**Kick-off: heavy-lift research drone**

Our flight research group needs a large electric multirotor drone, in the size class of big agricultural machines. We will use it to study how an aircraft with a heavy, soft load handles. We build and fly it ourselves, two aircraft a year. It will never carry a person.

What it must do:

- Carry 34 kg. The load is a soft dummy, 690 x 370 x 250 mm, which rides half reclined and lashed down. The frame must shield it if the aircraft tips over.
- Weigh no more than 120 kg at take-off.
- Hover loaded for 8 minutes, with a fifth of the charge left.
- Reach a total thrust of at least 1.6 times the loaded weight, for control in gusts.
- Run at 52 V, to suit our chargers, from a supply that can give 13 kW continuously.
- Keep everything that spins within our 4.2 x 3.4 m take-off pad.
- Pass through our workshop door, 1.0 m wide and 2.0 m high, with its propellers on. Getting it ready for this takes no tools.
- Take a level landing at 2.5 times its loaded weight without lasting damage.
- Stay up long enough to land if one battery drops out in the hover.
- Let the pilot cut the power from outside the rotors.
- Live with field dust, wet grass and splashes. We don't fly in rain.
- Carry our panoramic camera (28 x 24 x 95 mm, 130 g, 1/4-inch tripod thread) outside the frame.

We have an ordinary prototype shop for machining, welding, sheet work, composites, printing and wiring. Outside suppliers do cutting, forming, casting, moulding, heat treatment, coating and circuit boards.

Please come back with a layout, the load cases behind it, and a plain statement of what remains to be tested.

# The design

I start with mass, because everything follows from it. My first estimate is 66 kg ready to fly, and the specification carries that figure. Adding up the pieces gives nearer 74 kg, so I size for 108 kg with the load, or 1,060 N. The load cases are a hover at 133 N per rotor if there are eight, full thrust, and a 2.5 g landing at 2,650 N.

**Eight discs on the pad, and through the door**

Four big rotors would use the pad well. At the 120 kg limit each would have to give 1.6 x 120 x 9.81 / 4 = 471 N, and losing one means a crash. Eight drives of 245 N leave 1,715 N with one out. Stacking them in pairs on four arm ends also gives eight, but the lower propellers work in the wash of the upper ones. With the arms folded up, the lower drives would also stand outboard: 360 + 36 + 132 = 528 mm from the middle, or 1,056 mm across. The door is 1,000 mm. So all eight rotors lie in one plane.

Eight separate arms need eight hinges. Four T-shaped arms need four, so each stem carries a cross tube with a rotor at either end, 980 mm apart. With bought folding blades the propellers are 930 mm across, which leaves 50 mm between those two discs. If the cross tubes lay parallel to the cage, the inner discs on one side would stand only 890 mm apart and overlap. Turned by 30 degrees, they stand 1,021 mm apart. The discs cover 3.65 x 2.98 m.

The arms fold upward. Downward, a rotor 665 mm out from the hinge would meet the floor, since the hinge pin is only 626 mm up. Two rotors at full thrust put 490 N x 420 mm = 206 N m on a hinge. Its two 10 mm pins stand 72 mm apart, so each carries 2.9 kN. The lower pin is drawn by hand after its R-clip, and the same pin then locks the folded arm. A urethane bumper takes up the play in flight.

The stem is 40 x 3 tube and sees 54 MPa where it enters the hinge. The cross tube is 40 x 2 and sees at most 245 x 490 / 2,161 = 56 MPa beside its weld, where 6061 still yields at about 115 MPa. The arms therefore need no heat treatment after welding.

**Turning the propellers**

The ideal hover power of a 930 mm disc at 133 N is about 1,190 W. At a figure of merit of 0.74 this is 1,610 W on the shaft, or 6.0 N m at 2,550 rpm. That is slow enough for a direct-drive outrunner, so I need no gearbox. I buy the stator and magnets of a 100 rpm/V motor rated at 7.1 N m, with an 11 N m peak, and machine the base, bell and shaft. The seat lies toward the tail, so the rear motors need up to 6.8 N m in a loaded hover. That margin is thin, 4% on a guessed figure of merit, so it isn't shown that they stay cool enough: their winding temperature over a full hover must be measured on the stand before release.

Two sealed 6002 bearings sit in one bore. The upper one takes the thrust against a lip, and a wave washer preloads both. Four M5 screws hold caps, tube, motor mount and motor together. The speed controller lies in the mount, whose fins stand in the wash.

**A cage around the load, on springs**

The dummy needs a frame around it anyway, so that frame is the structure. Carbon tube would be lighter, but needs a fitting at each joint and can hide damage after a hard landing. Steel tube of 25 x 1 weighs 590 g/m, against 390 g/m for aluminium of 25 x 2. I take 6061 and TIG-weld it in a jig, which suits two aircraft a year. Two side frames of keel, arch and bowed side rail are joined by cross bars. Two 40 x 5 beams run straight through and carry the arms. A beam sees 490 x 637 / 4,295 = 73 MPa at the cage.

The bends are tight: at 55 to 75 mm radius the outer fibre stretches by 17 to 23%, too much for T6 tube. I have the tubes bent soft and solution-treated, then notch them, weld them, and age both the cage and the landing gear to T6. Ageing last also gives the weld zones back part of their strength, to about 165 MPa.

The legs are two bows of 25 x 4 tube in rubber-lined clamps under the keels, and they are the landing springs. A rear foot takes about 746 N at 2.5 g, which gives 746 x 230 / 1,206 = 142 MPa at the clamp, against a yield of 240. The skids are welded on near the feet, where the moment is small.

Laser-cut 1 mm mesh closes both ends of the cage. The seat is vacuum-formed ABS on two cross bars, and cords run from the side rails over the dummy.

**Where 300 A goes**

Eight drives take about 8 x 1,610 / 0.83 = 15.5 kW, or 300 A. Two 14-cell, 30 Ah packs lie in a tray hung below the keels, one under the seat and one ahead of it. Each has its own 300 A fuse and contactor in a box between them. Mains of 35 mm2 run along the left keel to a junction box on each beam, and from there every drive has its own fuse and cable. The arm cables pass beside the hinge pin, so folding needs little slack. Every drive also has its own throttle line, and the loss of the 12 V accessory supply leaves these alive. The boxes are printed in nylon, since two sets a year pay for no mould, and have foam gaskets.

The pilot's stop receiver opens both contactors without going through the flight controller. A button beside the seat does the same.

**Building and servicing it**

The cage is welded, drilled, aged and coated first. Then come landing gear, arms and drives, boxes and cables, then seat and propellers, and the packs last. The packs lift in by their handles over the right keel. The power lid has thumb screws and slides out under the seat. Motors are built on the bench and change with four screws and a plug.

**Against the targets**

- Payload of 34 kg: met on thrust. The dummy fits the seat, which is 727 mm long at the rim and has its back at 45 degrees.
- Shielding in a tip-over: to be tested. The arches and side rails surround the dummy.
- Take-off mass: met, 108 kg by the heavier estimate. To be weighed.
- Hover: 60 Ah x 0.8 / 300 A = 9.6 minutes by calculation. To be tested.
- Thrust: 1,960 / 1,060 = 1.85, met by calculation, but only for seconds, since the motors then run at their 11 N m peak and each 300 A fuse carries about 350 A. To be tested on a stand.
- 52 V and 13 kW: met. That is 250 A, through two 300 A fuses; the loaded hover itself takes 300 A.
- Pad: met, 3.65 x 2.98 m.
- Door: met. Folded, it is 886 mm wide, and 1,756 mm high with a blade pointing straight up. The camera stick must be pushed in before the rear arms fold. All of this is done by hand, without tools.
- Level landing at 2.5 g: met by calculation for the legs, with a factor of 1.7 in the bows. For the cage it isn't shown: the keels' bending between the leg clamps, under the packs and the seat's struts, has to be worked out. The seat is to be tested. On one skid alone the stress doubles to about 285 MPa, and the bows bend; bent landing gear must be replaced before the next flight.
- One battery lost: to be tested. The other then gives the full 300 A, exactly its fuse's rating, so it can serve for a landing at most. With a fifth of its charge left it lasts 6 Ah / 300 A = 72 seconds. As its voltage sags the current rises past 300 A, so the fuse's time curve must be checked against the descent.
- Stop from outside the rotors: met by the stop receiver, with its own hand transmitter. Its range is to be tested, and a lost link doesn't cut the power. Without a sign of the lost link the aircraft would fly on with no stop key, so the stop receiver reports its link to the flight controller over the CAN bus. After one second without a report, the flight controller lands the aircraft and stops the rotors by itself. This is to be tested too.
- Dust and splashes: to be tested. The boxes have gaskets and grommets, but the motors are open for cooling and rely on varnish and sealed bearings.
- Camera: met, on a telescopic stick across the roof, whose 1/4-inch screw stands 250 mm beyond the left clamp, outside the frame.

Some weak spots stay open. The keel's weld to the rear beam has the least margin in the frame at full thrust: I estimate 122 MPa of 165, and want it load-tested. No sensor watches the hinge pins, so they must be checked before each flight. A forgotten lock pin would let an arm fold up under thrust, and nothing on the aircraft prevents a start without it: that need is missed. Each fork must get a switch that blocks the start signal while its pin is out of the flight hole, but can't cut the power in the air. Still to be worked out are a place where a sealed switch feels the pin without weakening the lug or catching the R-clip, and a way for its leads past the mesh and into the start line. The model below doesn't have these switches, and no aircraft is released to fly until it has them. With one rotor out there is thrust enough, but whether the controller can still hold heading is open, and must be worked out before the first flight.

design.py (build123d, millimetres) builds the pieces and their assembly, and ends with product, the parts list, where each made piece names the folder of its shop programs. Its other words: bodies: what moves as one, the first standing still; joins: how the copies of a body hold; joints: a tree, each at 0 in the pose drawn; stops: copies that meet at the end of a range; cables: drawn only; order: each copy with the way it comes from, and how far; show: about six seconds of the product at work; bends: pressed aside as the other moves; carries: the load of its use; yearly: how many are made in a year; spec: the ratings, loads, sizes and flows of such a product; drives: what moves each axis; tools: tool points with their payload; balances: it walks, flies, swims or balances. Part 1 of 4:

FILE: design.py
"""Heavy-lift octocopter: a welded tube cage, four folding T arms and eight direct-drive rotors.

X runs toward the nose, Y to the left, Z up. "end" is 1 at the nose and -1 at the tail; "side" is 1 on the left and -1 on the right.
"""

import functools
import math
from collections import namedtuple

from build123d import *


# Cage. Heights are measured from the beams' axis, in the plane of a side frame.
TUBE_D, RAIL_WALL, BRACE_WALL, BOW_WALL, BAR_D = 25, 2, 1.5, 4, 20
BEAM_D, BEAM_WALL, BEAM_X, BEAM_Z = 40, 5, 935, 590
POST_X = BEAM_X + (BEAM_D - TUBE_D) / 2  # posts stand flush with the beams
SIDE_Y, LEAN, BEND_R = 143, 2, 75
CREST, FLOOR = 555, -335
CORNER = {1: 112, -1: 200}  # where the roof meets the posts
SLOPE = {1: 29, -1: 51}
ROOF_R = {1: 1450, -1: 550}
CHIN = {1: -165, -1: -95}  # where the keels meet the posts
KEEL_X = {1: 730, -1: -735}
POST_EAR = 6  # a post ends so far short of the beam's axis
RAIL_KNEES = [(-410, 305), (270, 305), (465, 178)]
RAIL_RADII = [600, 300, BEND_R]
APEX_X = {1: 505, -1: -590}  # where the hoop braces meet the side rails
HOOP_HEAD = {1: 375, -1: 140}  # up the roof from its corner
BROW_GAP = 35  # from a hoop brace to the brow bar
CHIN_BAR = {1: -115, -1: -52}
LEG_X, HOOP_FOOT_X, FLOOR_BAR_X, STRUT_X, TIE_BAR_X, ROOF_BAR_X = 685, 675, 640, -10, 545, -245
SKID_HALF, SKID_Y, SKID_R = 720, 385, 55
PAD_T, PAD_L, PAD_X = 3, 80, 615
BOW_Y, BOW_R, LEG_STUB = 192, 65, 90  # two unwelded bows are the legs and their springs; the skids are welded on near the feet, where the moment is small
SADDLE, SADDLE_WEB, SADDLE_SCREWS, SADDLE_THREAD = (58, 20, 21), 3, 46, (12, 14)
LINER_T, LINER_SQUEEZE = 2, 0.25  # the rubber lets a bow flex without twisting the keels
COLLAR, COLLAR_Y = (46, 16), 162
VENT_D, VENT_AT = 3, 60  # lets the air out while a tube is welded shut
VENT_X, ARCH_VENT_X = 100, -300  # the bent tubes' vents, on their straight middles; the leg bows breathe through the skids
EAR_LAND, NOTCH_REACH = 1.8, 45  # of the fish mouths
K_FACTOR = 0.43

# Mesh walls and placard
MESH_T, MESH_R, MESH_LAP, MESH_RIM, MESH_BAND = 1, 2, 3, 14, 12
MESH_PITCH, MESH_EYE = 22, 12  # staggered diamond eyes
MESH_TIP, MESH_FOOT = 60, 40  # cut back along the braces at the apex and over the legs
MESH_NOTCH, NOTCH_RISE = (124, 76), 10  # lets the beam and the arm cables out
PLACARD, PLACARD_AT = (260, 135, 1), (185, 25)

# Arms
ARM_D, STEM_WALL, CROSS_WALL = 40, 3, 2
HINGE_Y, TEE_Y, CROSS_ANGLE, MOTOR_SPAN = 360, 780, 30, 980
FOLD, PARK = 90, 20  # folded, an arm is held by its lock pin, moved to the park holes so far from the hinge pin
HINGE_L, HINGE_W, HEAD_L, SLEEVE_D = 90, 50.4, 30, 52
SOCKET_D, SOCKET_FLOOR, HINGE_BORE = 40.2, 20, 25
PIN_D, PIN_Z, LUG_R, LUG_HEEL, RELIEF_R, PARK_R = 10, 36, 11, 16, 6.5, 8
TONGUE_W, SLOT_W, SLOT_Z, CHEEK_Z, SLOT_R = 26, 28.2, 20, 22, 4.5
SLOT_BACK = LUG_R + 1  # the folded tongue lies flat on this wall
SOCKET_BOLTS, SOCKET_PIN, SOCKET_PIN_X = (45, 73), (6, 50), 59  # a spring pin ISO 8752 6 x 50 clocks each tube without play
BUMPER, BUMPER_SEAT = (12, 7), 5  # squeezed by 1 under the tongue, it holds the arm up against the lock pin, so that it can't knock
BUSH_D, BUSH_L, BUSH_FLANGE, BUSH_T, BUSH_PLAY = 12, 9, 18, 1, 0.04  # flanged composite bush 10 x 12 x 9
BUSH_CHAMFER = 1  # of its bore: clears the radius under the flange
PIN_L, PIN_HOLE = 50, 10.1  # shoulder screw ISO 7379 10 x 50; its nut nips the fork with 4 N m, no more, so that it stands still and the bushes turn on it
LOCK_L, LOCK_HEAD, LOCK_CROSS, LOCK_EYE = 60, (18, 4), 55.5, 3.2  # clevis pin 10 x 60 to the sizes of ISO 2341 B
LOCK_GRIP, LANYARD_D = (16, 8, 4), 1.5  # the eye on its head
CLIP_D, CLIP_L = 2, 41  # R-clip DIN 11024

# Rotor drives. Heights are measured from the cross tube's axis, X points outboard along it.
MOUNT_L, MOUNT_W, MOUNT_TOP, MOUNT_R, SPLIT = 90, 72, 46, 6, 1
DECK_Z = 22
FIN_L, FIN_T, FIN_GAP, FINS, FIN_ROOT = 50, 2, 6, 8, 8.5
POCKET, POCKET_Z, PILOT_D, PILOT_H = (84, 40, 8.5), 26, 64, 2
MOTOR_SCREWS = 58  # four M5 on this square
CAP_W, CAP_T, CAP_EAR, CAP_R = 18, 4, 9, 4.5
DOWEL, DOWEL_X, WIRE_X, WIRE_HOLE = (5, 10), -MOTOR_SCREWS / 2, 12, 5  # slotted spring pin ISO 8752 5 x 10
LEAD_Y, LEAD_NOTCH = 26, 11.5  # the arm cable is potted into its controller, and is laid in from the side
PHASE_Y, PHASE_PITCH, PHASE_LOOP, PHASE_NOTCH, PHASE_LIP = 41, 6.5, -36, (26, 36, 5.5), 1.5  # the motor's leads leave beside the mount and loop under the tube
ESC, PHASE_PLUG, PHASE_PLUG_Y, PHASE_NOSE = (76, 38, 14), (26, 11, 24), -44.5, (22, 8, 9)
BASE_D, BASE_TOP, BOSS_D, BOSS_TOP, LIP_D = 96, 54, 50, 90, 27
BASE_T, RIB_W, RIB_R = 3, 13, 5.5
STATOR_D, STATOR_BORE, STATOR_Z, STACK, TEETH, MAGNETS = 96, 44, 62, 26, 36, 42
AIR_GAP, END_TURN, COIL_R = 0.5, 5, (34, 45.5)
SLOT_MOUTH = 2  # parts the tips of the teeth, and lets the winding in
BEARING_D, SHAFT_D, BEARING_W, BEARING_Z = 32, 15, 9, (50, 78)  # 6002
CLIP_GROOVE, RETAINER = (33.7, 1.3), (17, 6.4, 3)  # circlip DIN 472 32 x 1.2; washer DIN 6340 M6
WAVE, WAVE_FREE, WAVE_ROOM = (31.6, 26.4, 0.4, 1.9), 2.8, 1.6  # a wave washer preloads both bearings against the lip; it is drawn as high as it stands with all play taken up
BELL_D, YOKE_T, YOKE_Z, BELL_Z, WEB_Z, BELL_TOP, HUB_Z = 106, 2, 56, 92, 96, 100, 101
BELL_PAD, BELL_NOSE, BELL_SPIGOT, WINDOW_D, WINDOW_R, WINDOWS = 48, 20, 3, 22, 36, 8
SHAFT_SEAT, SHAFT_PRESS, SPIGOT_D, SPIGOT_H, SHAFT_THREAD, SHAFT_DRILLED = 16, 0.03, 22, 3, 13, 16  # the press centres the bell; the head and the retainer hold it
HUB_L, HUB_W, HUB_END_R, HUB_FOOT, HUB_BLOCK, HUB_PLATE_T = 98, 40, 13, 14, 32, 4
HUB_SCREWS, PIVOT_X, BLADE_HOLE = (20, 26), 34, 8.1
PIVOT = (8, 25)  # shoulder screw ISO 7379 8 x 25, from below; a locknut is tightened on its shoulder
DISC, DISC_ROOM = (16, 8.2, 0.6, 1.05), 0.8  # disc spring DIN 2093 B 16: its 320 N set the blade's friction
ROOT_W, ROOT_T, ROOT_L, SHIM_D, SHIM_T = 35, 10, 26, 28, 1
PROP_D, BLADE_SWING = 930, 91
# distance from the pivot, chord, thickness, pitch angle
BLADE_ROWS = [(22, 33, 9, 0), (42, 36, 9, 4), (72, 53, 9, 15), (112, 68, 8, 21), (165, 70, 7, 20), (235, 61, 5.5, 16), (310, 49, 4.2, 13),
              (375, 38, 3.2, 11), (415, 30, 2.6, 10), (PROP_D / 2 - PIVOT_X, 21, 2, 10)]
ROTOR_ANGLES = [135, 0, 135, 45, 122, 28, 4, 75]
LENS_D, LENS_L, LENS_SPIGOT, LENS_ROOM = 38, 32, (35.6, 10), (26, 22)
LIGHT_D, LIGHT_PADS, BOARD_T = 31, 3.6, 1.6

# Seat and load
BACK_BAR_X, SEAT_BAR_Z, RECLINE, SEAT_BOLT_Y = -545, 312, 45, 70
SEAT_T, SEAT_R, SEAT_SLOPE, SEAT_DRAFT = 4, 35, 25, 12
SEAT_OVER, SEAT_LIP, SEAT_NOSE_X, SEAT_HALF = 60, 16, 65, (225, 178)  # half widths at the head and the knees
PLUSH, PLUSH_AT = (345, 185, 125), (335, 0, -12)  # half axes, and its middle from the seat's head
LASHING_D, LASHINGS = 12, ((-512, 65, -512), (-190, 330, -255))  # X on the right rail, place along the seat, X on the left rail

# Battery tray
TRAY_T, TRAY_R, TRAY_Z, TRAY_X, TRAY_LIP = 2, 3, 165, (-400, 373), 12
PACK, PACK_X, MAT_T, TRAY_WINDOW = (305, 270, 70), (-235, 215), 3, (116, 100, 25)
HANDLE, HANDLE_T = (20, 130, 36), 10
FENCE, FENCE_T, FENCE_L, FENCE_GAP = 15, 2, 740, 2
STRAP_X, STRAP_W, STRAP_T, STRAP_SLOT, STRAP_Z = (-300, -160, 85, 290), 30, 1.2, (34, 9), 226
PLUG_X, PLUG, PLUG_GRIP = (-350, 170), (44, 24, 24), 0.04

# Power box, between the packs; each pack has its own half, and all bolts stand beside the seat bar
CASE_WALL, LID_T, CORNER_BOSS, LID_RIB, LONG_LID = 3, 3, 12, 6, 200
GASKET_T, GASKET_GAP, COLLAR_WALL = 3, 2, 1.5  # a lid's collars let the foam be squeezed by a third
POWER_X, POWER_CASE = STRUT_X, (140, 260, 109)
BUS_Z, BUS_T, BUS_EDGE, BOLT_X, PILLAR_D = 85, 2, 11, 29, 18
CONTACTOR_D, CONTACTOR_PAD, CONTACTOR_POLES, CONTACTOR_SCREWS, POLE_THREAD = 56, 16, 27, 68, 18
INLET_Y, FUSE_PITCH, MINUS_Y, FUSE_BODY, SHUNT_BODY = 50, 51, -54, (19, 26, 10), (22, 26, 14)
LUG_T, LUG_D, LUG_L = 3, 12, 34
CONVERTER, CONVERTER_AT, PRECHARGER, PRECHARGER_AT, SMALL_FUSE, SMALL_FUSE_AT = (30, 74, 22), (0, -85), (56, 30, 22), (32, -24), (16, 36, 16), (53, 97)
STOP_RECEIVER, STOP_RECEIVER_AT, RECEIVER, RECEIVER_AT = (30, 40, 16), (0, 102), (22, 40, 12), (-53, -80)
TRUNK_Y, TRUNK_Z, STOP_LEAD_Y, DRAIN_D, DRAIN_AT = -22, 95, 75, 3, (55, -80)
INSERT, INSERT_FLANGE, SPRING_WASHER = (11, 12.7), (14, 1.3), (14.8, 8.1, 2)  # the bolts clamp bars and lugs onto brass, never onto nylon
GROMMET_W, GROMMET_DROP, GROMMET_LIP = 22, 16, (2, 1.5)  # slit, in a slot that the lid closes: the mains are laid in with their lugs on
PANEL_T, RELIEF, RELIEF_HEAD, GLAND_HOLE = 2, (12, 10.8, 9.6), (15, 13.2, 6.4), (12.2, 22)  # strain relief bushing 12 x 10.8; gland M12
THUMB_HEAD, THUMB_COLLAR, THUMB_L, THUMB_SEAT = (16, 3.5), (8, 6), 12, (5, 9)  # thumb screw DIN 464 M4 x 12

# Junction boxes, on the beams; pairs are plus, minus
BRACKET_T, BRACKET_CORNERS = 3, ((120, 45), (74, 79))  # the bracket is also the web that stiffens the beam between the posts
JUNCTION, JUNCTION_RISE, RANGEFINDER, FINDER_Y, FINDER_Z = (134, 124, 43), -6, (14, 36, 22), -95, 546
SOCKET, SOCKET_RISE, SOCKET_DEPTH, ARM_PLUG_L = (14, 26, 13), (24, 42), 22, 24
TERMINAL, TERMINAL_X, TERMINAL_SCREW, PIGTAIL_Z = (9, 6, 5), (36, 48), (9.2, 1, 9), 10.5
BRANCH_FUSE, BRANCH_PITCH, BRANCH_BODY = (12, 41, 1), 30, (12, 16, 8)  # MIDI bolt-down fuse
SMALL_INSERT, SMALL_FLANGE, SPINE_W, BRIDGE_W = (7, 7), (9, 1), 24, 10
JUNCTION_BUS_T, JUNCTION_BUS_Z, JUNCTION_BOLT = 3, (18, 33), (36, 2)
JUNCTION_EARS, EAR_T, CLINCH_HOLE, HUB_OUTLETS = (122, 138), 4, 5.4, (18.5, 8)
HUB_BOARD, HUB_BOARD_AT, HUB_BOARD_SCREWS, HUB_BOSS, TRUNK_X, TRUNK_DEPTH = (48, 38), (0, -29), (38, 0), 10, 15, 14
BOARD_POST_D, BOARD_PILOT = 7, (0.8 * 2.9, 8.5)

# Avionics, on a shelf in the tail
SHELF_X, SHELF_W, SHELF_T, SHELF_R, SHELF_FLANGE = -710, 100, 2, 3, (330, 18)
AVIONICS, BUFFER, BUFFER_STUD, BUFFER_GRID = (100, 140, 34), 15, 10, (80, 94)
BUFFER_WAIST, GLAND_Z, VENT, ROOF_LEAD_Y, LOOM_Y = 8, 17, (4, 12, 0.3), 36, 12
SUPPLY_BOARD, SUPPLY_AT, SUPPLY_SCREWS, SUPPLY_OUT, SUPPLY_BOSS = (62, 44), (0, -27), (52, 34), 10, 10
AUTOPILOT, AUTOPILOT_Y, BACKUP, BACKUP_Y, BACKUP_PLUG = (60, 44, 18), 30, (55, 18, 16), 105, (10, 6, 12)

# Roof: antennas, radio and camera
ROOF_PLATE, ROOF_PLATE_X = (56, 190, 5), -232
RADIO, RADIO_Y, SPLITTER, SPLITTER_Y = (50, 20, 12), 35, (36, 24, 12), -35
WHIP, WHIP_X, SMA_FOOT, SMA = (10, 80), 16, (9, 3), (6.35, 6, 0.7)  # SMA socket, 1/4-36
MAST_D, MAST_L, MAST_X, MAST_Y, PUCK = 10, 108, -222, (-70, 0, 70), (58, 16)
BOOM_D, BOOM_LIFT, BOOM_ANGLES, BOOM_ENDS, CAMERA = 14, 23, {-1: 30, 1: 20}, (55, 250), (28, 24, 95)
BOOM_CLAMP, BOOM_CAP_H, BOOM_SCREW_Y = (26, 48, 35), 17, 18
BOOM_WALL, BOOM_SLIDE, BOOM_MOUTH, BOOM_PISTON, BOOM_HEAD = 1, 220, 4, 20, 3  # it is pushed in before the rear arms are folded
TRIPOD = (6.35, 5, 1.27)  # tripod screw, 1/4-20

# Stop station, beside the seat
STOP_AT, STOP_OFFSET, STOP_FLANGE, STOP_T, STOP_R, STOP_ROOM = 138, 15, 42, 4, 4, 8
STOP_BOX, STOP_BASE, STOP_WALL, STOP_SCREWS = (68, 68, 53), 27, 2.5, (54, 40)
STOP_COLLAR, STOP_HEAD, STOP_RISE, STOP_STEM, STOP_TRAVEL = (29.5, 11), (40, 19), 39, 18, 5

# Cables and ties
MAIN_D, ARM_CABLE_D, TRUNK_D, PHASE_D, LEAD_D, WIRE_D = 12, 11, 6, 5.5, 3, 2.4
TIE_W, TIE_T = 4.8, 1.3
STEM_TIES, CROSS_TIE, KEEL_TIES, ARCH_TIES = (530, 615, 700), 230, (-560, -440, 480, 570), (-5, 10, 24, 43)  # the arch's by their angle from the crest
BEAM_TIE, MAST_TIE = 210, 70
LOOM_TIES = (-420, 395)
STEM_BUNDLE, BEAM_BUNDLE, KEEL_BUNDLE = 90, 60, 90  # where the cables lie round their tube, in degrees

# Fasteners
CLEARANCE = {3: 3.4, 4: 4.5, 5: 5.5, 6: 6.6, 8: 9}
PITCH = {3: 0.5, 4: 0.7, 5: 0.8, 6: 1, 8: 1.25, 12: 1.5, 20: 1.5}  # M12 and M20: cable glands
WASHER_T = 1.6  # M6 and M8
LEAD_IN = 0.5

UP = (Align.CENTER, Align.CENTER, Align.MIN)
DOWN = (Align.CENTER, Align.CENTER, Align.MAX)
X, Y, Z = Vector(1, 0, 0), Vector(0, 1, 0), Vector(0, 0, 1)
SIGNS = (1, -1)


def sin(angle):
    return math.sin(math.radians(angle))


def cos(angle):
    return math.cos(math.radians(angle))


def on(side, point):
    """A point or direction of the left side, on the side named."""
    return Vector(point.X, side * point.Y, point.Z)


def grid(x, y):
    """The corners of a rectangle about the origin."""
    return [(a * x / 2, b * y / 2) for a, b in ((1, 1), (-1, 1), (-1, -1), (1, -1))]


# ---------------------------------------------------------------- Tubes of the cage

def side_plane(side):
    return Plane((0, side * SIDE_Y, BEAM_Z), x_dir=X, z_dir=(0, -cos(LEAN), -side * sin(LEAN)))


def on_frame(x, height):
    return side_plane(1).from_local_coords((x, height, 0))


def on_roof(end, run):
    return on_frame(end * (POST_X - run * cos(SLOPE[end])), CORNER[end] + run * sin(SLOPE[end]))


def roof_way(end):
    return on_roof(end, 1) - on_roof(end, 0)


def rail_way(end):
    return (Vector(*RAIL_KNEES[-1 if end > 0 else 0]) - Vector(end * POST_X, SIDE_Y)).normalized()


def on_rail(x):
    """A point on the left side rail: on its straight middle, or on one of its straight ends."""
    if RAIL_KNEES[0][0] < x < RAIL_KNEES[1][0]:
        return Vector(x, RAIL_KNEES[0][1], BEAM_Z)
    end = 1 if x > 0 else -1
    return Vector(end * POST_X, SIDE_Y, BEAM_Z) + rail_way(end) * ((x - end * POST_X) / rail_way(end).X)


Bent = namedtuple("Bent", "corners radii wall vent", defaults=(None,))  # vent: a point of the axis, from which the hole runs toward -Y
Notch = namedtuple("Notch", "node way host host_d")  # way: from the node into the tube; host: the axis of the tube that it meets
Brace = namedtuple("Brace", "start end start_host end_host d wall", defaults=(TUBE_D, BRACE_WALL))


def shoulder(end):
    return end * (POST_X - (CREST - CORNER[end]) * cos(SLOPE[end]) / sin(SLOPE[end])), CREST


KEEL_Y, KEEL_Z = on_frame(0, FLOOR).Y, on_frame(0, FLOOR).Z
BOW_DROP = TUBE_D + SADDLE_WEB + LINER_T
SKID_FOOT, BOW_KNEE = Vector(0, SKID_Y, TUBE_D / 2 + PAD_T), Vector(0, BOW_Y, KEEL_Z - BOW_DROP)
LEG = BOW_KNEE - SKID_FOOT + X * (LEG_X - SKID_HALF)  # the front left one, from its foot to its knee
STUB = LEG.normalized() * LEG_STUB
SKID_END, BOW_END = (SKID_HALF + STUB.X, math.hypot(STUB.Y, STUB.Z)), (SKID_Y + STUB.Y, -math.hypot((LEG - STUB).X, (LEG - STUB).Z))
ARCH = Bent([(-POST_X, POST_EAR), (-POST_X, CORNER[-1]), shoulder(-1), shoulder(1), (POST_X, CORNER[1]), (POST_X, POST_EAR)],
            [BEND_R, ROOF_R[-1], ROOF_R[1], BEND_R], RAIL_WALL, (ARCH_VENT_X, CREST))
KEEL = Bent([(-POST_X, -POST_EAR), (-POST_X, CHIN[-1]), (KEEL_X[-1], FLOOR), (KEEL_X[1], FLOOR), (POST_X, CHIN[1]), (POST_X, -POST_EAR)],
            [BEND_R] * 4, RAIL_WALL, (VENT_X, FLOOR))
SIDE_RAIL = Bent([tuple(on_rail(-BEAM_X))[:2], *RAIL_KNEES, tuple(on_rail(BEAM_X))[:2]], RAIL_RADII, RAIL_WALL, (VENT_X, on_rail(VENT_X).Y))
SKID = Bent([(-SKID_END[0], SKID_END[1]), (-SKID_HALF, 0), (SKID_HALF, 0), SKID_END], [SKID_R] * 2, RAIL_WALL, (VENT_X, 0))
LEG_BOW = Bent([(-BOW_END[0], BOW_END[1]), (-BOW_Y, 0), (BOW_Y, 0), BOW_END], [BOW_R] * 2, BOW_WALL)
POST_NOTCH_LIFT = TUBE_D / 2 * sin(LEAN) / cos(LEAN) + 0.02  # room for the frame's lean against the beam


def ear(notch, d):
    """How far short of its node a tube is sawn, so that the ears of its fish mouth keep a land."""
    half = min(notch.way.get_angle(way * notch.host) for way in SIGNS) / 2
    return round(math.sqrt((notch.host_d / 2) ** 2 - (d / 2 - EAR_LAND) ** 2) * sin(half) / cos(half), 1)


def fish_mouth(notch):
    """What the hole saw takes: the host's own diameter, along its axis."""
    return Solid.make_cylinder(notch.host_d / 2, 2 * NOTCH_REACH, Plane(notch.node - notch.host * NOTCH_REACH, z_dir=notch.host))


def end_notches(bent, host, host_d):
    ends = ((bent.corners[0], bent.corners[1]), (bent.corners[-1], bent.corners[-2]))
    return [Notch(Vector(*a), (Vector(*b) - Vector(*a)).normalized(), host, host_d) for a, b in ends]


def post_notches(way):
    """way is 1 for posts that stand on the beams, and -1 for those that hang from them."""
    return [Notch(Vector(end * BEAM_X, way * POST_NOTCH_LIFT), Y * way, Z, BEAM_D) for end in SIGNS]


def sawn_short(bent, notches):
    first, last = (tuple(notch.node + notch.way * ear(notch, TUBE_D))[:2] for notch in notches)
    return bent._replace(corners=[first, *bent.corners[1:-1], last])


def bent_tube(bent, notches=()):
    with BuildPart() as tube:
        with BuildLine() as path:
            FilletPolyline(*bent.corners, radius=bent.radii)
        with BuildSketch(Plane(bent.corners[0], z_dir=Vector(*bent.corners[1]) - Vector(*bent.corners[0]), x_dir=Z)):
            Circle(TUBE_D / 2)
            Circle(TUBE_D / 2 - bent.wall, mode=Mode.SUBTRACT)
        sweep(path=path.wire())
        for notch in notches:
            add(fish_mouth(notch), mode=Mode.SUBTRACT)
        if bent.vent:
            with Locations(Plane(bent.vent, z_dir=-Y)):
                Cylinder(VENT_D / 2, TUBE_D, align=UP, mode=Mode.SUBTRACT)
    return tube.part


RAIL_NOTCHES = end_notches(SIDE_RAIL, Y, BEAM_D)


def make_arch():
    return bent_tube(ARCH, post_notches(1))


def make_keel():
    return bent_tube(KEEL, post_notches(-1))


def make_side_rail():
    return bent_tube(sawn_short(SIDE_RAIL, RAIL_NOTCHES), RAIL_NOTCHES)


def make_skid():
    return bent_tube(SKID)


def make_leg_bow():
    return bent_tube(LEG_BOW)


def skid_plane(side):
    return Plane(on(side, SKID_FOOT), x_dir=X, z_dir=X.cross(on(side, BOW_KNEE - SKID_FOOT)))


def bow_plane(end):
    return Plane((end * LEG_X, 0, BOW_KNEE.Z), x_dir=Y, z_dir=Y.cross(Vector(end * LEG.X, 0, LEG.Z)))


def brace_plane(brace):
    way = (brace.end - brace.start).normalized()
    return Plane(brace.start, x_dir=way, z_dir=way.cross(brace.start_host))


def brace_notches(brace):
    """Both fish mouths, with the brace along X from its first node."""
    plane = brace_plane(brace)
    hosts = [plane.to_local_coords(brace.start + host).normalized() for host in (brace.start_host, brace.end_host)]
    return [Notch(Vector(), X, hosts[0], TUBE_D), Notch(X * (brace.end - brace.start).length, -X, hosts[1], TUBE_D)]


def sawn_ends(brace):
    return [notch.node.X + notch.way.X * ear(notch, brace.d) for notch in brace_notches(brace)]


def notched_brace(brace, bolts=()):
    """bolts: where a seat bolt passes, as a point and a direction on the aircraft."""
    plane, (start, end) = brace_plane(brace), sawn_ends(brace)
    with BuildPart() as tube:
        with BuildSketch(Plane.YZ.offset(start)):
            Circle(brace.d / 2)
            Circle(brace.d / 2 - brace.wall, mode=Mode.SUBTRACT)
        extrude(amount=end - start)
        add([fish_mouth(notch) for notch in brace_notches(brace)], mode=Mode.SUBTRACT)
        with Locations((VENT_AT, 0, 0)):
            Cylinder(VENT_D / 2, brace.d, align=UP, mode=Mode.SUBTRACT)
        for point, way in bolts:
            with Locations(bolt_plane(plane, point, way)):
                Cylinder(CLEARANCE[6] / 2, 2 * brace.d, mode=Mode.SUBTRACT)
    return tube.part


def bolt_plane(plane, point, way):
    return Plane(plane.to_local_coords(point), z_dir=plane.to_local_coords(plane.origin + way))


def upper_brace(end, side):
    return Brace(*[on(side, v) for v in (on_rail(APEX_X[end]), on_roof(end, HOOP_HEAD[end]), rail_way(end), roof_way(end))])


def lower_brace(end, side):
    return Brace(*[on(side, v) for v in (on_frame(end * HOOP_FOOT_X, FLOOR), on_rail(APEX_X[end]), X, rail_way(end))])


def side_strut(side):
    return Brace(on(side, on_frame(STRUT_X, FLOOR)), on(side, on_rail(STRUT_X)), X, X)


def cross_bar(point, host, d=TUBE_D, wall=BRACE_WALL):
    return Brace(on(-1, point), point, on(-1, host), host, d, wall)


def brow_bar(end):
    return cross_bar(on_roof(end, HOOP_HEAD[end] + BROW_GAP), roof_way(end))


def chin_bar(end):
    return cross_bar(on_frame(end * POST_X, CHIN_BAR[end]), side_plane(1).y_dir)


def floor_bar(end):
    return cross_bar(on_frame(end * FLOOR_BAR_X, FLOOR), X, BAR_D)


STRUT_WAY = (side_strut(1).end - side_strut(1).start).normalized()
ROOF_BAR = cross_bar(on_frame(ROOF_BAR_X, CREST), X)
TIE_BAR = cross_bar(on_rail(TIE_BAR_X), rail_way(1), BAR_D)
BACK_BAR = cross_bar(on_rail(BACK_BAR_X), rail_way(-1), wall=RAIL_WALL)
SEAT_BAR = cross_bar(side_strut(1).start + STRUT_WAY * ((SEAT_BAR_Z - side_strut(1).start.Z) / STRUT_WAY.Z), STRUT_WAY, wall=RAIL_WALL)
BACK_NORMAL = Vector(sin(RECLINE), 0, cos(RECLINE))
BACK_BOLTS = [(Vector(BACK_BAR_X, side * SEAT_BOLT_Y, BEAM_Z), BACK_NORMAL) for side in SIGNS]
PAN_BOLTS = [(Vector(STRUT_X, side * SEAT_BOLT_Y, SEAT_BAR_Z), Z) for side in SIGNS]


def make_front_left_upper_brace():
    return notched_brace(upper_brace(1, 1))


def make_front_right_upper_brace():
    return notched_brace(upper_brace(1, -1))


def make_rear_left_upper_brace():
    return notched_brace(upper_brace(-1, 1))


def make_rear_right_upper_brace():
    return notched_brace(upper_brace(-1, -1))


def make_front_left_lower_brace():
    return notched_brace(lower_brace(1, 1))


def make_front_right_lower_brace():
    return notched_brace(lower_brace(1, -1))


def make_rear_left_lower_brace():
    return notched_brace(lower_brace(-1, 1))


def make_rear_right_lower_brace():
    return notched_brace(lower_brace(-1, -1))


def make_side_strut():
    return notched_brace(side_strut(1))


def make_front_brow_bar():
    return notched_brace(brow_bar(1))


def make_rear_brow_bar():
    return notched_brace(brow_bar(-1))


def make_front_chin_bar():
    return notched_brace(chin_bar(1))


def make_rear_chin_bar():
    return notched_brace(chin_bar(-1))


def make_floor_bar():
    return notched_brace(floor_bar(1))


def make_roof_bar():
    return notched_brace(ROOF_BAR)


def make_tie_bar():
    return notched_brace(TIE_BAR)


def make_back_bar():
    return notched_brace(BACK_BAR, BACK_BOLTS)


def make_seat_bar():
    return notched_brace(SEAT_BAR, PAN_BOLTS)


BEAM_HALF = HINGE_Y - SOCKET_FLOOR
SOCKET_HOLES = [*[(x, CLEARANCE[6]) for x in SOCKET_BOLTS], (SOCKET_PIN_X, SOCKET_PIN[0])]
BEAM_HOLES = [(side * (HINGE_Y - x), d) for side in SIGNS for x, d in SOCKET_HOLES]


def make_beam():
    with BuildPart() as beam:
        with BuildSketch(Plane.YZ):
            Circle(BEAM_D / 2)
            Circle(BEAM_D / 2 - BEAM_WALL, mode=Mode.SUBTRACT)
        extrude(amount=BEAM_HALF, both=True)
        chamfer(beam.edges().filter_by(GeomType.CIRCLE).group_by(SortBy.RADIUS)[-1], LEAD_IN)
        for x, d in BEAM_HOLES:
            with Locations((x, 0, 0)):
                Hole(d / 2)
    return beam.part


def make_beam_collar():
    """Keeps the arm cables off the welds where a front beam leaves the cage."""
    with BuildPart() as collar:
        Cylinder(COLLAR[0] / 2, COLLAR[1], align=UP)
        fillet(collar.edges().filter_by(GeomType.CIRCLE), 2)
        Hole(BEAM_D / 2 + 0.2)
    return collar.part


def half_shell(t, length):
    """Rubber that lies under a tube of the cage's size."""
    with BuildPart() as shell:
        with BuildSketch(Plane.YZ):
            Circle(TUBE_D / 2 + t)
            Circle(TUBE_D / 2, mode=Mode.SUBTRACT)
            Rectangle(2 * TUBE_D, TUBE_D, align=(Align.CENTER, Align.MIN), mode=Mode.SUBTRACT)
        extrude(amount=length / 2, both=True)
    return shell.part


def make_skid_pad():
    return half_shell(PAD_T, PAD_L)


def make_bow_liner():
    return half_shell(LINER_T, SADDLE[1])


def cap_outline(bore, span):
    with BuildSketch() as outline:
        Circle(bore / 2 + CAP_T)
        with Locations((0, -SPLIT)):
            Rectangle(span, CAP_EAR, align=(Align.CENTER, Align.MAX))
            Rectangle(span, bore, align=(Align.CENTER, Align.MIN), mode=Mode.SUBTRACT)
        fillet(outline.vertices().filter_by(lambda v: abs(v.Y + SPLIT + CAP_EAR) < 0.01 and abs(v.X) < bore / 2 + CAP_T), CAP_R)
        Circle(bore / 2, mode=Mode.SUBTRACT)
    return outline.sketch


def tube_cap(outline, width, screws):
    with BuildPart() as cap:
        with BuildSketch(Plane.YZ):
            add(outline)
        extrude(amount=width / 2, both=True)
        with Locations(*[(0, way * screws / 2) for way in SIGNS]):
            Hole(CLEARANCE[5] / 2)
    return cap.part


SADDLE_BORE = TUBE_D + 2 * (LINER_T - LINER_SQUEEZE)


def saddle_outline():
    with BuildSketch() as outline:
        with Locations((0, SPLIT)):
            Rectangle(SADDLE[0], SADDLE[2] - SPLIT, align=(Align.CENTER, Align.MIN))
        Circle(SADDLE_BORE / 2, mode=Mode.SUBTRACT)
    return outline.sketch


def make_bow_saddle():
    """About a bow, which runs along X; the keel crosses above it."""
    with BuildPart() as saddle:
        with BuildSketch(Plane.YZ):
            add(saddle_outline())
        extrude(amount=SADDLE[1] / 2, both=True)
        with Locations(Plane.XZ), Locations((0, BOW_DROP)):
            Hole(TUBE_D / 2)
        with Locations(-Plane.XY.offset(SPLIT)), Locations(*[(0, way * SADDLE_SCREWS / 2) for way in SIGNS]):
            CounterBoreHole(4.2 / 2, 5 / 2, *SADDLE_THREAD)  # M5
    return saddle.part


def make_bow_cap():
    return tube_cap(cap_outline(SADDLE_BORE, SADDLE[0]), SADDLE[1], SADDLE_SCREWS)


# ---------------------------------------------------------------- Folded sheet and the mesh walls

Fold = namedtuple("Fold", "point way angle")  # where the bend starts in the flat; the flange lies left of way and rises by angle
Blank = namedtuple("Blank", "face eyes folds t r")  # face: the flat without its mesh eyes


def allowance(fold, t, r):
    return math.radians(abs(fold.angle)) * (r + K_FACTOR * t)


def fold_axis(fold, t, r):
    return Axis(fold.point + Z * (t + r if fold.angle > 0 else -r), fold.way)


def flange_place(fold, t, r):
    """Carries the flange from the flat to where it stands."""
    axis = fold_axis(fold, t, r)
    return Pos(axis.position) * Location((0, 0, 0), tuple(fold.way), fold.angle) * Pos(-axis.position - Z.cross(fold.way) * allowance(fold, t, r))


def eye_corners(x, y):
    return [(x + MESH_EYE / 2, y), (x, y + MESH_EYE / 2), (x - MESH_EYE / 2, y), (x, y - MESH_EYE / 2)]


def pierced(face, eyes):
    """The face with those of the mesh eyes that lie on it."""
    return face.make_holes([Wire.make_polygon(eye_corners(*eye)) for eye in eyes if face.is_inside(eye)]) if eyes else face


def folded_sheet(blank):
    face, eyes, folds, t, r = blank
    base = face
    with BuildPart() as sheet:
        for fold in folds:
            left = Z.cross(fold.way)
            start = Plane(fold.point, x_dir=fold.way, z_dir=left)
            base = base.split(start, Keep.BOTTOM)
            flange = face.split(start.offset(allowance(fold, t, r)), Keep.TOP)
            seam = flange.edges().sort_by(Axis(fold.point, left))[0].moved(Pos(-left * allowance(fold, t, r)))
            revolve(Face.extrude(seam, Z * t), fold_axis(fold, t, r), fold.angle)
            add(Solid.extrude(pierced(flange, eyes), Z * t).moved(flange_place(fold, t, r)))
        extrude(pierced(base, eyes), t, dir=Z)
    return sheet.part


def crease(plane, point, normal, toward):
    """The fold from the wall that lies in plane down to the one with this point and normal; toward is a point of that flange."""
    origin, tilt = plane.to_local_coords(point), plane.to_local_coords(plane.origin + normal)
    left, angle = Vector(tilt.X, tilt.Y).normalized(), Z.get_angle(tilt)
    sharp = left * (origin.dot(tilt) / left.dot(tilt))
    assert (plane.to_local_coords(toward) - sharp).dot(left) > 0
    return Fold(sharp - left * (MESH_R * sin(angle / 2) / cos(angle / 2)), left.cross(Z), -angle)


def unfolded(plane, point, fold=None):
    """Where a point behind the wall lies in the flat."""
    local = Pos(plane.to_local_coords(point))
    flat = (flange_place(fold, MESH_T, MESH_R).inverse() * local if fold else local).position
    return Vector(flat.X, flat.Y)


def mesh_blank(outline, folds, notch=None):
    with BuildSketch() as flat:
        with BuildLine():
            Polyline(*outline, close=True)
        make_face()
        offset(amount=MESH_LAP, kind=Kind.INTERSECTION)
        if notch:
            with Locations(notch):
                RectangleRounded(*MESH_NOTCH, MESH_NOTCH[1] / 3, mode=Mode.SUBTRACT)
    face = flat.face()
    box, rim = face.bounding_box(), face.outer_wire()
    columns, rows = (range(math.floor(2 * a / MESH_PITCH), math.ceil(2 * b / MESH_PITCH)) for a, b in ((box.min.X, box.max.X), (box.min.Y, box.max.Y)))
    spots = [Vector(i, j) * MESH_PITCH / 2 for j in rows for i in columns if (i + j) % 2 == 0]
    spots = [p for p in spots if all(abs((p - fold.point).cross(fold.way).Z) > MESH_BAND for fold in folds) and face.is_inside(p)]
    return Blank(face, [(p.X, p.Y) for p in spots if rim.distance_to(p) > MESH_RIM], folds, MESH_T, MESH_R)


def outward(a, b, c):
    normal = (b - a).cross(c - a).normalized()
    return normal if normal.Y > 0 else -normal


def side_mesh_plane(end, side=1):
    """The middle facet of a side wall, on the outside of post and side rail."""
    apex = on_rail(APEX_X[end])
    normal = outward(apex, on_roof(end, 0), on_frame(end * POST_X, CHIN[end]))
    return Plane(on(side, apex + normal * TUBE_D / 2), x_dir=on(side, -rail_way(end)), z_dir=on(side, normal) * side)


@functools.cache
def side_mesh_blank(end):
    """Three facets that run from the apex to the roof, the post and the keel."""
    plane, apex = side_mesh_plane(end), on_rail(APEX_X[end])
    head, corner, chin = on_roof(end, HOOP_HEAD[end]), on_roof(end, 0), on_frame(end * POST_X, CHIN[end])
    knee, foot = on_frame(KEEL_X[end], FLOOR), on_frame(end * HOOP_FOOT_X, FLOOR)
    upper, lower = (crease(plane, apex + outward(apex, a, b) * TUBE_D / 2, outward(apex, a, b), b) for a, b in ((corner, head), (chin, knee)))
    along = lambda a, b, run: a + (b - a).normalized() * run
    outline = [(along(apex, head, MESH_TIP), upper), (head, upper), (corner, None), (chin, None), (along(knee, chin, MESH_FOOT / 2), lower),
               (along(foot, apex, MESH_FOOT), lower), (along(apex, foot, MESH_TIP), lower)]
    return mesh_blank([unfolded(plane, *spot) for spot in outline], [upper, lower], unfolded(plane, Vector(end * BEAM_X, SIDE_Y + TUBE_D / 2, BEAM_Z + NOTCH_RISE)))


def end_mesh_plane(end):
    return Plane((end * (POST_X + TUBE_D / 2), 0, BEAM_Z), x_dir=Y * end, z_dir=X * end)


@functools.cache
def end_mesh_blank(end):
    plane, brow = end_mesh_plane(end), on_roof(end, HOOP_HEAD[end] + BROW_GAP)
    normal = roof_way(end).cross(Y).normalized() * -end
    fold = crease(plane, brow + normal * TUBE_D / 2, normal, brow)
    chin, brow = unfolded(plane, on_frame(end * POST_X, CHIN_BAR[end])), unfolded(plane, brow, fold)
    half = [(abs(chin.X), chin.Y), (on_roof(end, 0).Y, fold.point.Y), (abs(brow.X), brow.Y)]
    return mesh_blank(half + [(-x, y) for x, y in reversed(half)], [fold])


@functools.cache
def make_front_left_mesh():
    return folded_sheet(side_mesh_blank(1))


@functools.cache
def make_rear_left_mesh():
    return folded_sheet(side_mesh_blank(-1))


def make_front_right_mesh():
    return mirror(make_front_left_mesh(), Plane.XY)


def make_rear_right_mesh():
    return mirror(make_rear_left_mesh(), Plane.XY)


def make_nose_mesh():
    return folded_sheet(end_mesh_blank(1))


def make_tail_mesh():
    return folded_sheet(end_mesh_blank(-1))


def make_placard():
    with BuildPart() as placard:
        with BuildSketch():
            RectangleRounded(*PLACARD[:2], 4)
        extrude(amount=PLACARD[2])
    return placard.part


# ---------------------------------------------------------------- Arms. A hinge's X runs outward along the stem.

ARMS = [(1, 1), (-1, 1), (-1, -1), (1, -1)]  # end, side


def hinge_plane(end, side):
    return Plane((end * BEAM_X, side * HINGE_Y, BEAM_Z), x_dir=Y * side, z_dir=Z)


def pin_plane(end, side, z, run):
    """On the hinge pin's or the lock pin's axis, so far from the hinge's middle toward the nose or tail."""
    return Plane((end * (BEAM_X + run), side * HINGE_Y, BEAM_Z + z), x_dir=Y, z_dir=X * end)


def cross_plane(end, side):
    """X points to the motor that stands farther from the cabin's middle, along the cage."""
    return Plane((end * BEAM_X, side * TEE_Y, BEAM_Z), x_dir=(end * cos(CROSS_ANGLE), -side * sin(CROSS_ANGLE), 0), z_dir=Z)


# The side view of a hinge half, which reaches toward +X, runs anticlockwise; a third number is the radius of the arc that ends there.
HEAD_Z, LUG_TOP, FORK_TOP, TONGUE_TOP = SLEEVE_D / 2 + 2, PIN_Z + LUG_R, PIN_Z + PARK + LUG_R, PIN_Z + SLOT_BACK
FORK_PARK, TONGUE_PARK = (0, PIN_Z + PARK), (PARK * sin(FOLD), PIN_Z + PARK * cos(FOLD))
EAR_ANGLE = math.degrees(math.atan2(HEAD_Z - FORK_PARK[1], HEAD_L) + math.acos(LUG_R / math.dist(FORK_PARK, (HEAD_L, HEAD_Z))))
FORK_CROWN = [(LUG_R * cos(EAR_ANGLE), FORK_PARK[1] + LUG_R * sin(EAR_ANGLE)), (-LUG_R, FORK_PARK[1], LUG_R), (-LUG_R, PIN_Z)]
TONGUE_CROWN = [(HEAD_L, TONGUE_TOP - PARK_R), (HEAD_L - PARK_R, TONGUE_TOP, PARK_R), (PARK_R / 2, TONGUE_TOP), (0, LUG_TOP), (-LUG_R, PIN_Z, LUG_R)]


def hinge_profile(crown):
    """The reliefs let the cutter run round the lugs."""
    low, middle, stop = (PIN_Z - LUG_R - k * RELIEF_R for k in range(3))
    return [(HEAD_L, HEAD_Z), *crown, (0, low, LUG_R), (RELIEF_R, middle, -RELIEF_R), (0, stop, -RELIEF_R), (0, -stop), (RELIEF_R, -middle, -RELIEF_R), (0, -low, -RELIEF_R),
            (-LUG_R, -PIN_Z, LUG_R), (0, -LUG_TOP, LUG_R), (LUG_HEEL, -LUG_TOP), (HEAD_L, -HEAD_Z)]


def hinge_half(crown, park):
    profile = hinge_profile(crown)
    with BuildPart() as half:
        with BuildSketch(Plane.XZ):
            with BuildLine():
                for start, (x, z, *r) in zip(profile, profile[1:] + profile[:1]):
                    RadiusArc(start[:2], (x, z), -r[0]) if r else Line(start[:2], (x, z))
            make_face()
        extrude(amount=HINGE_W / 2, both=True)
        with BuildSketch(Plane.YZ.offset(HEAD_L)):
            Circle(SLEEVE_D / 2)
            Rectangle(HINGE_W, SLEEVE_D + 2, mode=Mode.INTERSECT)
        extrude(amount=HINGE_L - HEAD_L)
        with Locations(Plane.YZ.offset(HINGE_L)):
            CounterBoreHole(HINGE_BORE / 2, SOCKET_D / 2, HINGE_L - SOCKET_FLOOR)
        chamfer(half.faces().sort_by(Axis.X)[-1].inner_wires()[0].edges(), LEAD_IN)
        for x, d in SOCKET_HOLES:
            with Locations(Plane.XZ), Locations((x, 0)):
                Hole(d / 2)
        with Locations(Plane.XZ), Locations((0, -PIN_Z), park):  # the lock pin's two places
            Hole(PIN_HOLE / 2)
    return half.part


def make_hinge_fork():
    with BuildPart() as fork:
        add(hinge_half(FORK_CROWN, FORK_PARK))
        with BuildSketch(Plane.YZ.offset(SLOT_BACK)):
            with Locations(*[(0, way * (SLOT_Z + FORK_TOP / 2)) for way in SIGNS]):
                RectangleRounded(SLOT_W, FORK_TOP, SLOT_R)
        extrude(amount=-SLOT_BACK - LUG_R, mode=Mode.SUBTRACT)
        with Locations(Plane.XZ), Locations((0, PIN_Z)):
            Hole(PIN_HOLE / 2)
        with Locations(Plane.YZ.offset(SLOT_BACK)), Locations((0, -PIN_Z)):
            Cylinder(BUMPER[0] / 2, BUMPER_SEAT, align=UP, mode=Mode.SUBTRACT)
    return fork.part


def make_hinge_tongue():
    with BuildPart() as tongue:
        add(hinge_half(TONGUE_CROWN, TONGUE_PARK))
        with BuildSketch(Plane.YZ.offset(HEAD_L)):
            with Locations(*grid(TONGUE_W + PIN_Z, 2 * CHEEK_Z + PIN_Z)):
                RectangleRounded(PIN_Z, PIN_Z, SLOT_R)
        extrude(amount=-HEAD_L - LUG_R, mode=Mode.SUBTRACT)
        with Locations(Plane.XZ), Locations((0, PIN_Z)):
            Hole(BUSH_D / 2)
        chamfer(tongue.edges(Select.LAST).filter_by(GeomType.CIRCLE), BUSH_CHAMFER)
    return tongue.part


def make_hinge_bumper():
    with BuildPart() as bumper:
        Cylinder(BUMPER[0] / 2, BUMPER[1], align=UP)
    return bumper.part


def make_hinge_bush():
    with BuildPart() as bush:
        Cylinder(BUSH_D / 2, BUSH_L - BUSH_T, align=DOWN)
        chamfer(bush.faces().sort_by(Axis.Z)[0].edges(), 0.3)
        Cylinder(BUSH_FLANGE / 2, BUSH_T, align=UP)
        Hole((PIN_D + BUSH_PLAY) / 2)
    return bush.part


def make_lock_pin():
    with BuildPart() as pin:
        Cylinder(PIN_D / 2, LOCK_L, align=DOWN)
        chamfer(pin.faces().sort_by(Axis.Z)[0].edges(), 1.2)
        Cylinder(LOCK_HEAD[0] / 2, LOCK_HEAD[1], align=UP)
        chamfer(pin.faces().sort_by(Axis.Z)[-1].edges(), 1)
        with Locations(Plane.XZ), Locations((0, -LOCK_CROSS)):
            Hole(LOCK_EYE / 2)
        with Locations(Plane.YZ), Locations((0, LOCK_HEAD[1] + LOCK_GRIP[1] / 2)):  # takes the lanyard
            Cylinder(LOCK_GRIP[0] / 2, LOCK_GRIP[2])
            Hole(LOCK_GRIP[1] / 2)
    return pin.part


def make_lock_clip():
    """On a pin that runs along Z; its loop lies toward -X."""
    grip, loop, bend, y = (PIN_D + CLIP_D) / 2, 2.4 * CLIP_D, 2 * CLIP_D, 3.2 * CLIP_D
    x = math.sqrt((grip + bend) ** 2 - y**2)  # the bends on either side of the pin have their centres at (-x, y) and (x, y)
    back = -x - math.sqrt((bend + loop) ** 2 - (y - loop) ** 2)
    f, g, tip = loop / (loop + bend), grip / (grip + bend), CLIP_L + back - loop - CLIP_D / 2
    with BuildPart() as clip:
        with BuildLine() as wire:
            leg = Line((tip, 0), (back, 0))
            for point in ((back - f * (x + back), loop + f * (y - loop)), (-g * x, g * y), (g * x, g * y), (x + 0.77 * bend, y - 0.64 * bend)):
                leg = TangentArc(leg @ 1, point, tangent=leg % 1)
        with BuildSketch(Plane((tip, 0, 0), z_dir=-X)):
            Circle(CLIP_D / 2)
        sweep(path=wire.line)
    return clip.part


STEM_L = TEE_Y - HINGE_Y - SOCKET_FLOOR
STEM_NOTCH = Notch(Vector(), X, Vector(sin(CROSS_ANGLE), cos(CROSS_ANGLE)), ARM_D)
STEM_HOLES = [(TEE_Y - HINGE_Y - x, d) for x, d in SOCKET_HOLES]
CROSS_L = MOTOR_SPAN + MOUNT_L
CROSS_HOLES = [(way * (MOTOR_SPAN / 2 + x), d) for way in SIGNS for x, d in ((DOWEL_X, DOWEL[0] + 0.2), (WIRE_X, WIRE_HOLE))]

def make_stem():
    with BuildPart() as stem:
        with BuildSketch(Plane.YZ.offset(STEM_L)):
            Circle(ARM_D / 2)
            Circle(ARM_D / 2 - STEM_WALL, mode=Mode.SUBTRACT)
        extrude(amount=ear(STEM_NOTCH, ARM_D) - STEM_L)
        chamfer(stem.edges().filter_by(GeomType.CIRCLE).group_by(SortBy.RADIUS)[-1], LEAD_IN)
        add(fish_mouth(STEM_NOTCH), mode=Mode.SUBTRACT)
        for x, d in STEM_HOLES:
            with Locations(Plane.XZ), Locations((x, 0)):
                Hole(d / 2)
    return stem.part


def stem_plane(end, side):
    return Plane(cross_plane(end, side).origin, x_dir=Y * -side, z_dir=Z * end * side)


def make_cross_tube():
    with BuildPart() as tube:
        with BuildSketch(Plane.YZ):
            Circle(ARM_D / 2)
            Circle(ARM_D / 2 - CROSS_WALL, mode=Mode.SUBTRACT)
        extrude(amount=CROSS_L / 2, both=True)
        for x, d in CROSS_HOLES:
            with Locations((x, 0, 0)):
                Cylinder(d / 2, ARM_D, align=UP, mode=Mode.SUBTRACT)
    return tube.part


# ---------------------------------------------------------------- Rotor drives, about the point where the rotor's axis meets the cross tube's

ROTORS = [(0, 1), (0, -1), (1, -1), (1, 1), (2, 1), (2, -1), (3, -1), (3, 1)]  # arm, and which end of its cross tube; anticlockwise round the ring
SPIN = [-1, 1] * 4  # 1: anticlockwise from above
FIN_W = FINS * FIN_T + (FINS - 1) * FIN_GAP
FIN_SLOTS = [(k - (FINS - 2) / 2) * (FIN_T + FIN_GAP) for k in range(FINS - 1)]
SEAT_TOP = BEARING_Z[1] + BEARING_W
SHAFT_END = BEARING_Z[0] + 1  # so far short that the retaining washer clamps the inner rings at any tolerance
GROOVE_Z = BEARING_Z[0] - WAVE_ROOM
PLATE_Z = HUB_Z + HUB_FOOT + ROOT_T + 2 * SHIM_T + DISC_ROOM
PLATE_TOP = PLATE_Z + HUB_PLATE_T
WING_Z = PLATE_TOP - PIVOT[1]  # the blade screw's head bears here, and its shoulder ends level with the plate
BLADE_Z = HUB_Z + HUB_FOOT + SHIM_T + ROOT_T / 2
PHASE_X = [k * PHASE_PITCH for k in (-1, 0, 1)]


def pod_plane(k):
    cross, way = cross_plane(*ARMS[ROTORS[k][0]]), ROTORS[k][1]
    return Plane(cross.origin + cross.x_dir * way * MOTOR_SPAN / 2, x_dir=cross.x_dir * way, z_dir=Z)


def rotor_place(k):
    return Pos(pod_plane(k).origin) * Rot(0, 0, ROTOR_ANGLES[k])


def blade_place(k, turn):
    return rotor_place(k) * Rot(0, 0, turn) * Pos(PIVOT_X, 0, BLADE_Z)


def mount_deck():
    """The mount from above: its body, blended into the block of fins."""
    corner = Vector(MOUNT_R - MOUNT_L / 2, MOUNT_W / 2 - MOUNT_R)
    rise = FIN_W / 2 + FIN_ROOT - corner.Y
    root = corner + Vector(-math.sqrt((MOUNT_R + FIN_ROOT) ** 2 - rise**2), rise)
    with BuildSketch() as outline:
        Polygon(*[on(side, point) for side in SIGNS for point in (corner, root)[::side]], align=None)
        with Locations(*[on(side, root) for side in SIGNS]):
            Circle(FIN_ROOT, mode=Mode.SUBTRACT)
        RectangleRounded(MOUNT_L, MOUNT_W, MOUNT_R)
        with Locations((-MOUNT_L / 2, 0)):
            Rectangle(2 * FIN_L, FIN_W)
    return outline.sketch


def controller_pocket():
    with BuildSketch() as pocket:
        RectangleRounded(*POCKET)
        RectangleRounded(POCKET[1], MOUNT_W + 3 * POCKET[2], POCKET[2])  # open at both sides, for air and the leads
        Circle(PILOT_D / 2)
    return pocket.sketch


def make_motor_mount():
    with BuildPart() as mount:
        with BuildSketch(Plane.XY.offset(SPLIT)):
            with GridLocations(MOTOR_SCREWS, 0, 2, 1):
                Rectangle(CAP_W, MOUNT_W)
        extrude(amount=DECK_Z - SPLIT)
        Cylinder(ARM_D / 2, MOUNT_L, rotation=(0, 90, 0), mode=Mode.SUBTRACT)
        with BuildSketch(Plane.XY.offset(DECK_Z)):  # cooling fins in the propeller's wash
            add(mount_deck())
            with Locations(*[(-MOUNT_L / 2 - FIN_L, y) for y in FIN_SLOTS]):
                SlotOverall(2 * (FIN_L - FIN_GAP), FIN_GAP, mode=Mode.SUBTRACT)
        extrude(amount=MOUNT_TOP - DECK_Z)
        with BuildSketch(Plane.XY.offset(POCKET_Z)):
            add(controller_pocket())
        extrude(amount=MOUNT_TOP, mode=Mode.SUBTRACT)
        with Locations(*grid(MOTOR_SCREWS, MOTOR_SCREWS)):
            Hole(CLEARANCE[5] / 2)
        for x, d in ((DOWEL_X, DOWEL[0]), (WIRE_X, WIRE_HOLE)):
            with Locations((x, 0)):
                Hole(d / 2)
        with BuildSketch(Plane.XY.offset(DECK_Z)):
            with Locations((0, MOUNT_W / 2)):
                SlotCenterToCenter(MOUNT_W - 2 * LEAD_Y, LEAD_NOTCH, rotation=90)
        extrude(amount=MOUNT_TOP, mode=Mode.SUBTRACT)
    return mount.part


def make_clamp_cap():
    return tube_cap(cap_outline(ARM_D, MOUNT_W), CAP_W, MOTOR_SCREWS)


def make_speed_controller():
    with BuildPart() as controller:
        with BuildSketch(Plane.XY.offset(POCKET_Z)):
            RectangleRounded(*ESC[:2], 6)
            Rectangle(PHASE_PLUG[0] + 2, PHASE_PLUG[1] / 2 + 1 - PHASE_PLUG_Y, align=(Align.CENTER, Align.MAX))
        extrude(amount=ESC[2])
        with Locations((0, PHASE_PLUG_Y, POCKET_Z)):  # the motor's socket, which looks down beside the mount
            Box(*PHASE_NOSE, align=UP, mode=Mode.SUBTRACT)
        with Locations((0, ESC[1] / 2, POCKET_Z + ESC[2])):  # root of the arm cable
            Box(14, 14, 9, align=(Align.CENTER, Align.MIN, Align.MAX))
    return controller.part


def make_phase_plug():
    with BuildPart() as plug:
        Box(*PHASE_PLUG, align=DOWN)
        chamfer(plug.edges().filter_by(Axis.Z), 1.5)
        Box(PHASE_NOSE[0], PHASE_NOSE[1] + PLUG_GRIP, PHASE_NOSE[2] - 1, align=UP)
    return plug.part


def phase_notch(lip=0):
    width, floor, r = PHASE_NOTCH
    with BuildSketch() as notch:
        with Locations((0, floor - lip)):
            RectangleRounded(width + 2 * lip, width, r + lip, align=(Align.CENTER, Align.MIN))
    return notch.sketch


def make_phase_grommet():
    with BuildPart() as grommet:
        for lip, z, t in ((PHASE_LIP, MOUNT_TOP - PHASE_LIP, PHASE_LIP), (0, MOUNT_TOP, BASE_T), (PHASE_LIP, MOUNT_TOP + BASE_T, PHASE_LIP)):
            with BuildSketch(Plane.XY.offset(z)):
                add(phase_notch(lip))
                Circle(BASE_D / 2, mode=Mode.INTERSECT)
            extrude(amount=t)
        with Locations(*[(x, PHASE_Y, MOUNT_TOP) for x in PHASE_X]):
            Hole(PHASE_D / 2)
    return grommet.part


def turned(profile):
    """A round piece about Z, from its half section as (diameter, height)."""
    with BuildPart() as piece:
        with BuildSketch(Plane.XZ):
            with BuildLine():
                Polyline(*[(d / 2, z) for d, z in profile], close=True)
            make_face()
        revolve(axis=Axis.Z)
    return piece.part


PILOT_Z, PILOT_PLAY = MOUNT_TOP - PILOT_H, 0.1
BASE_FOOT = [(PILOT_D - PILOT_PLAY - 2 * LEAD_IN, PILOT_Z), (PILOT_D - PILOT_PLAY, PILOT_Z + LEAD_IN), (PILOT_D - PILOT_PLAY, MOUNT_TOP),
             (BASE_D - 2 * LEAD_IN, MOUNT_TOP), (BASE_D, MOUNT_TOP + LEAD_IN), (BASE_D, BASE_TOP)]
BASE_BOSS = [(STATOR_BORE - 0.05 - 2 * LEAD_IN, BOSS_TOP), (STATOR_BORE - 0.05, BOSS_TOP - LEAD_IN), (STATOR_BORE - 0.05, STATOR_Z), (BOSS_D, STATOR_Z), (BOSS_D, BASE_TOP)]
BASE_BORE = [(BEARING_D + 2 * LEAD_IN, PILOT_Z), (BEARING_D, PILOT_Z + LEAD_IN), (BEARING_D, SEAT_TOP), (LIP_D, SEAT_TOP), (LIP_D, BOSS_TOP)]


def base_ribs():
    """What stays of the flange's full thickness: a cross from the boss to the four screws."""
    with BuildSketch() as ribs:
        Circle(BOSS_D / 2 + 0.5)
        for angle in (45, -45):
            Rectangle(BASE_D + RIB_W, RIB_W, rotation=angle)
        fillet(ribs.vertices().filter_by(lambda v: Vector(v).length < BASE_D / 2), RIB_R)
    return ribs.sketch


def make_motor_base():
    with BuildPart() as base:
        add(turned(BASE_FOOT + BASE_BOSS[::-1] + BASE_BORE[::-1]))
        with BuildSketch(Plane.XY.offset(BASE_TOP)):
            Circle(BASE_D / 2 + 1)
            add(base_ribs(), mode=Mode.SUBTRACT)
        extrude(amount=MOUNT_TOP + BASE_T - BASE_TOP, mode=Mode.SUBTRACT)
        extrude(phase_notch(), BASE_TOP, mode=Mode.SUBTRACT)
        with Locations((0, 0, GROOVE_Z)):
            Cylinder(CLIP_GROOVE[0] / 2, CLIP_GROOVE[1], align=DOWN, mode=Mode.SUBTRACT)
        with Locations(*grid(MOTOR_SCREWS, MOTOR_SCREWS)):
            Hole(5 / 2)  # M5
    return base.part


def ring(outside, bore, height, z=0):
    with BuildPart() as piece:
        with BuildSketch(Plane.XY.offset(z)):
            Circle(outside / 2)
            Circle(bore / 2, mode=Mode.SUBTRACT)
        extrude(amount=height)
    return piece.part


SPACER_L = BEARING_Z[1] - BEARING_Z[0] - BEARING_W
OUTER_SPACER = (BEARING_D - 0.1, LIP_D + 1, SPACER_L - 0.3)  # the shorter, so that the wave washer's force passes through the balls
INNER_SPACER = (19, SHAFT_D + 0.1, SPACER_L)  # takes the retainer's clamping force past the balls


def spacer(outside, bore, length):
    with BuildPart() as sleeve:
        add(ring(outside, bore, length))
        chamfer(sleeve.edges().filter_by(GeomType.CIRCLE).group_by(SortBy.RADIUS)[-1], 0.3)
    return sleeve.part


def make_outer_spacer():
    return spacer(*OUTER_SPACER)


def make_inner_spacer():
    return spacer(*INNER_SPACER)


def make_wave_washer():
    outside, bore, t, height = WAVE
    rims = [Edge.make_spline([(d / 2 * cos(a), d / 2 * sin(a), (height - t) * (1 + cos(3 * a - 270)) / 2) for a in range(0, 360, 10)], periodic=True) for d in (bore, outside)]
    with BuildPart() as washer:
        extrude(Face.make_surface_from_curves(*rims), t, dir=Z)
    return washer.part


def make_disc_spring():
    outside, bore, t, height = DISC
    return turned([(outside, 0), (outside, t), (bore, height), (bore, height - t)])


def make_bearing_outer_ring():
    return ring(BEARING_D, 21, BEARING_W)


def make_bearing_inner_ring():
    return ring(20.4, SHAFT_D, BEARING_W)


def make_circlip():
    with BuildPart() as clip:
        with BuildSketch():
            Circle(CLIP_GROOVE[0] / 2)
            with Locations((0, -0.6)):
                Circle(14.2, mode=Mode.SUBTRACT)
            Rectangle(7, BEARING_D, align=(Align.CENTER, Align.MAX), mode=Mode.SUBTRACT)
        extrude(amount=-1.2)
    return clip.part


@functools.cache
def make_stator_core():
    with BuildPart() as core:
        with BuildSketch(Plane.XY.offset(STATOR_Z)):
            Circle(STATOR_D / 2)
            with PolarLocations(0, TEETH):
                Polygon((COIL_R[0], -1.3), (COIL_R[1] + 1, -2.4), (COIL_R[1] + 1, 2.4), (COIL_R[0], 1.3), align=None, mode=Mode.SUBTRACT)
            with PolarLocations(COIL_R[1], TEETH):
                Rectangle(STATOR_D / 2 + AIR_GAP - COIL_R[1], SLOT_MOUTH, align=(Align.MIN, Align.CENTER), mode=Mode.SUBTRACT)
            with PolarLocations(0, TEETH // 3):  # the hub's air passages
                Polygon((24.5, -4), (30, -5.5), (30, 5.5), (24.5, 4), align=None, mode=Mode.SUBTRACT)
            Circle(STATOR_BORE / 2, mode=Mode.SUBTRACT)
        extrude(amount=STACK)
    return core.part
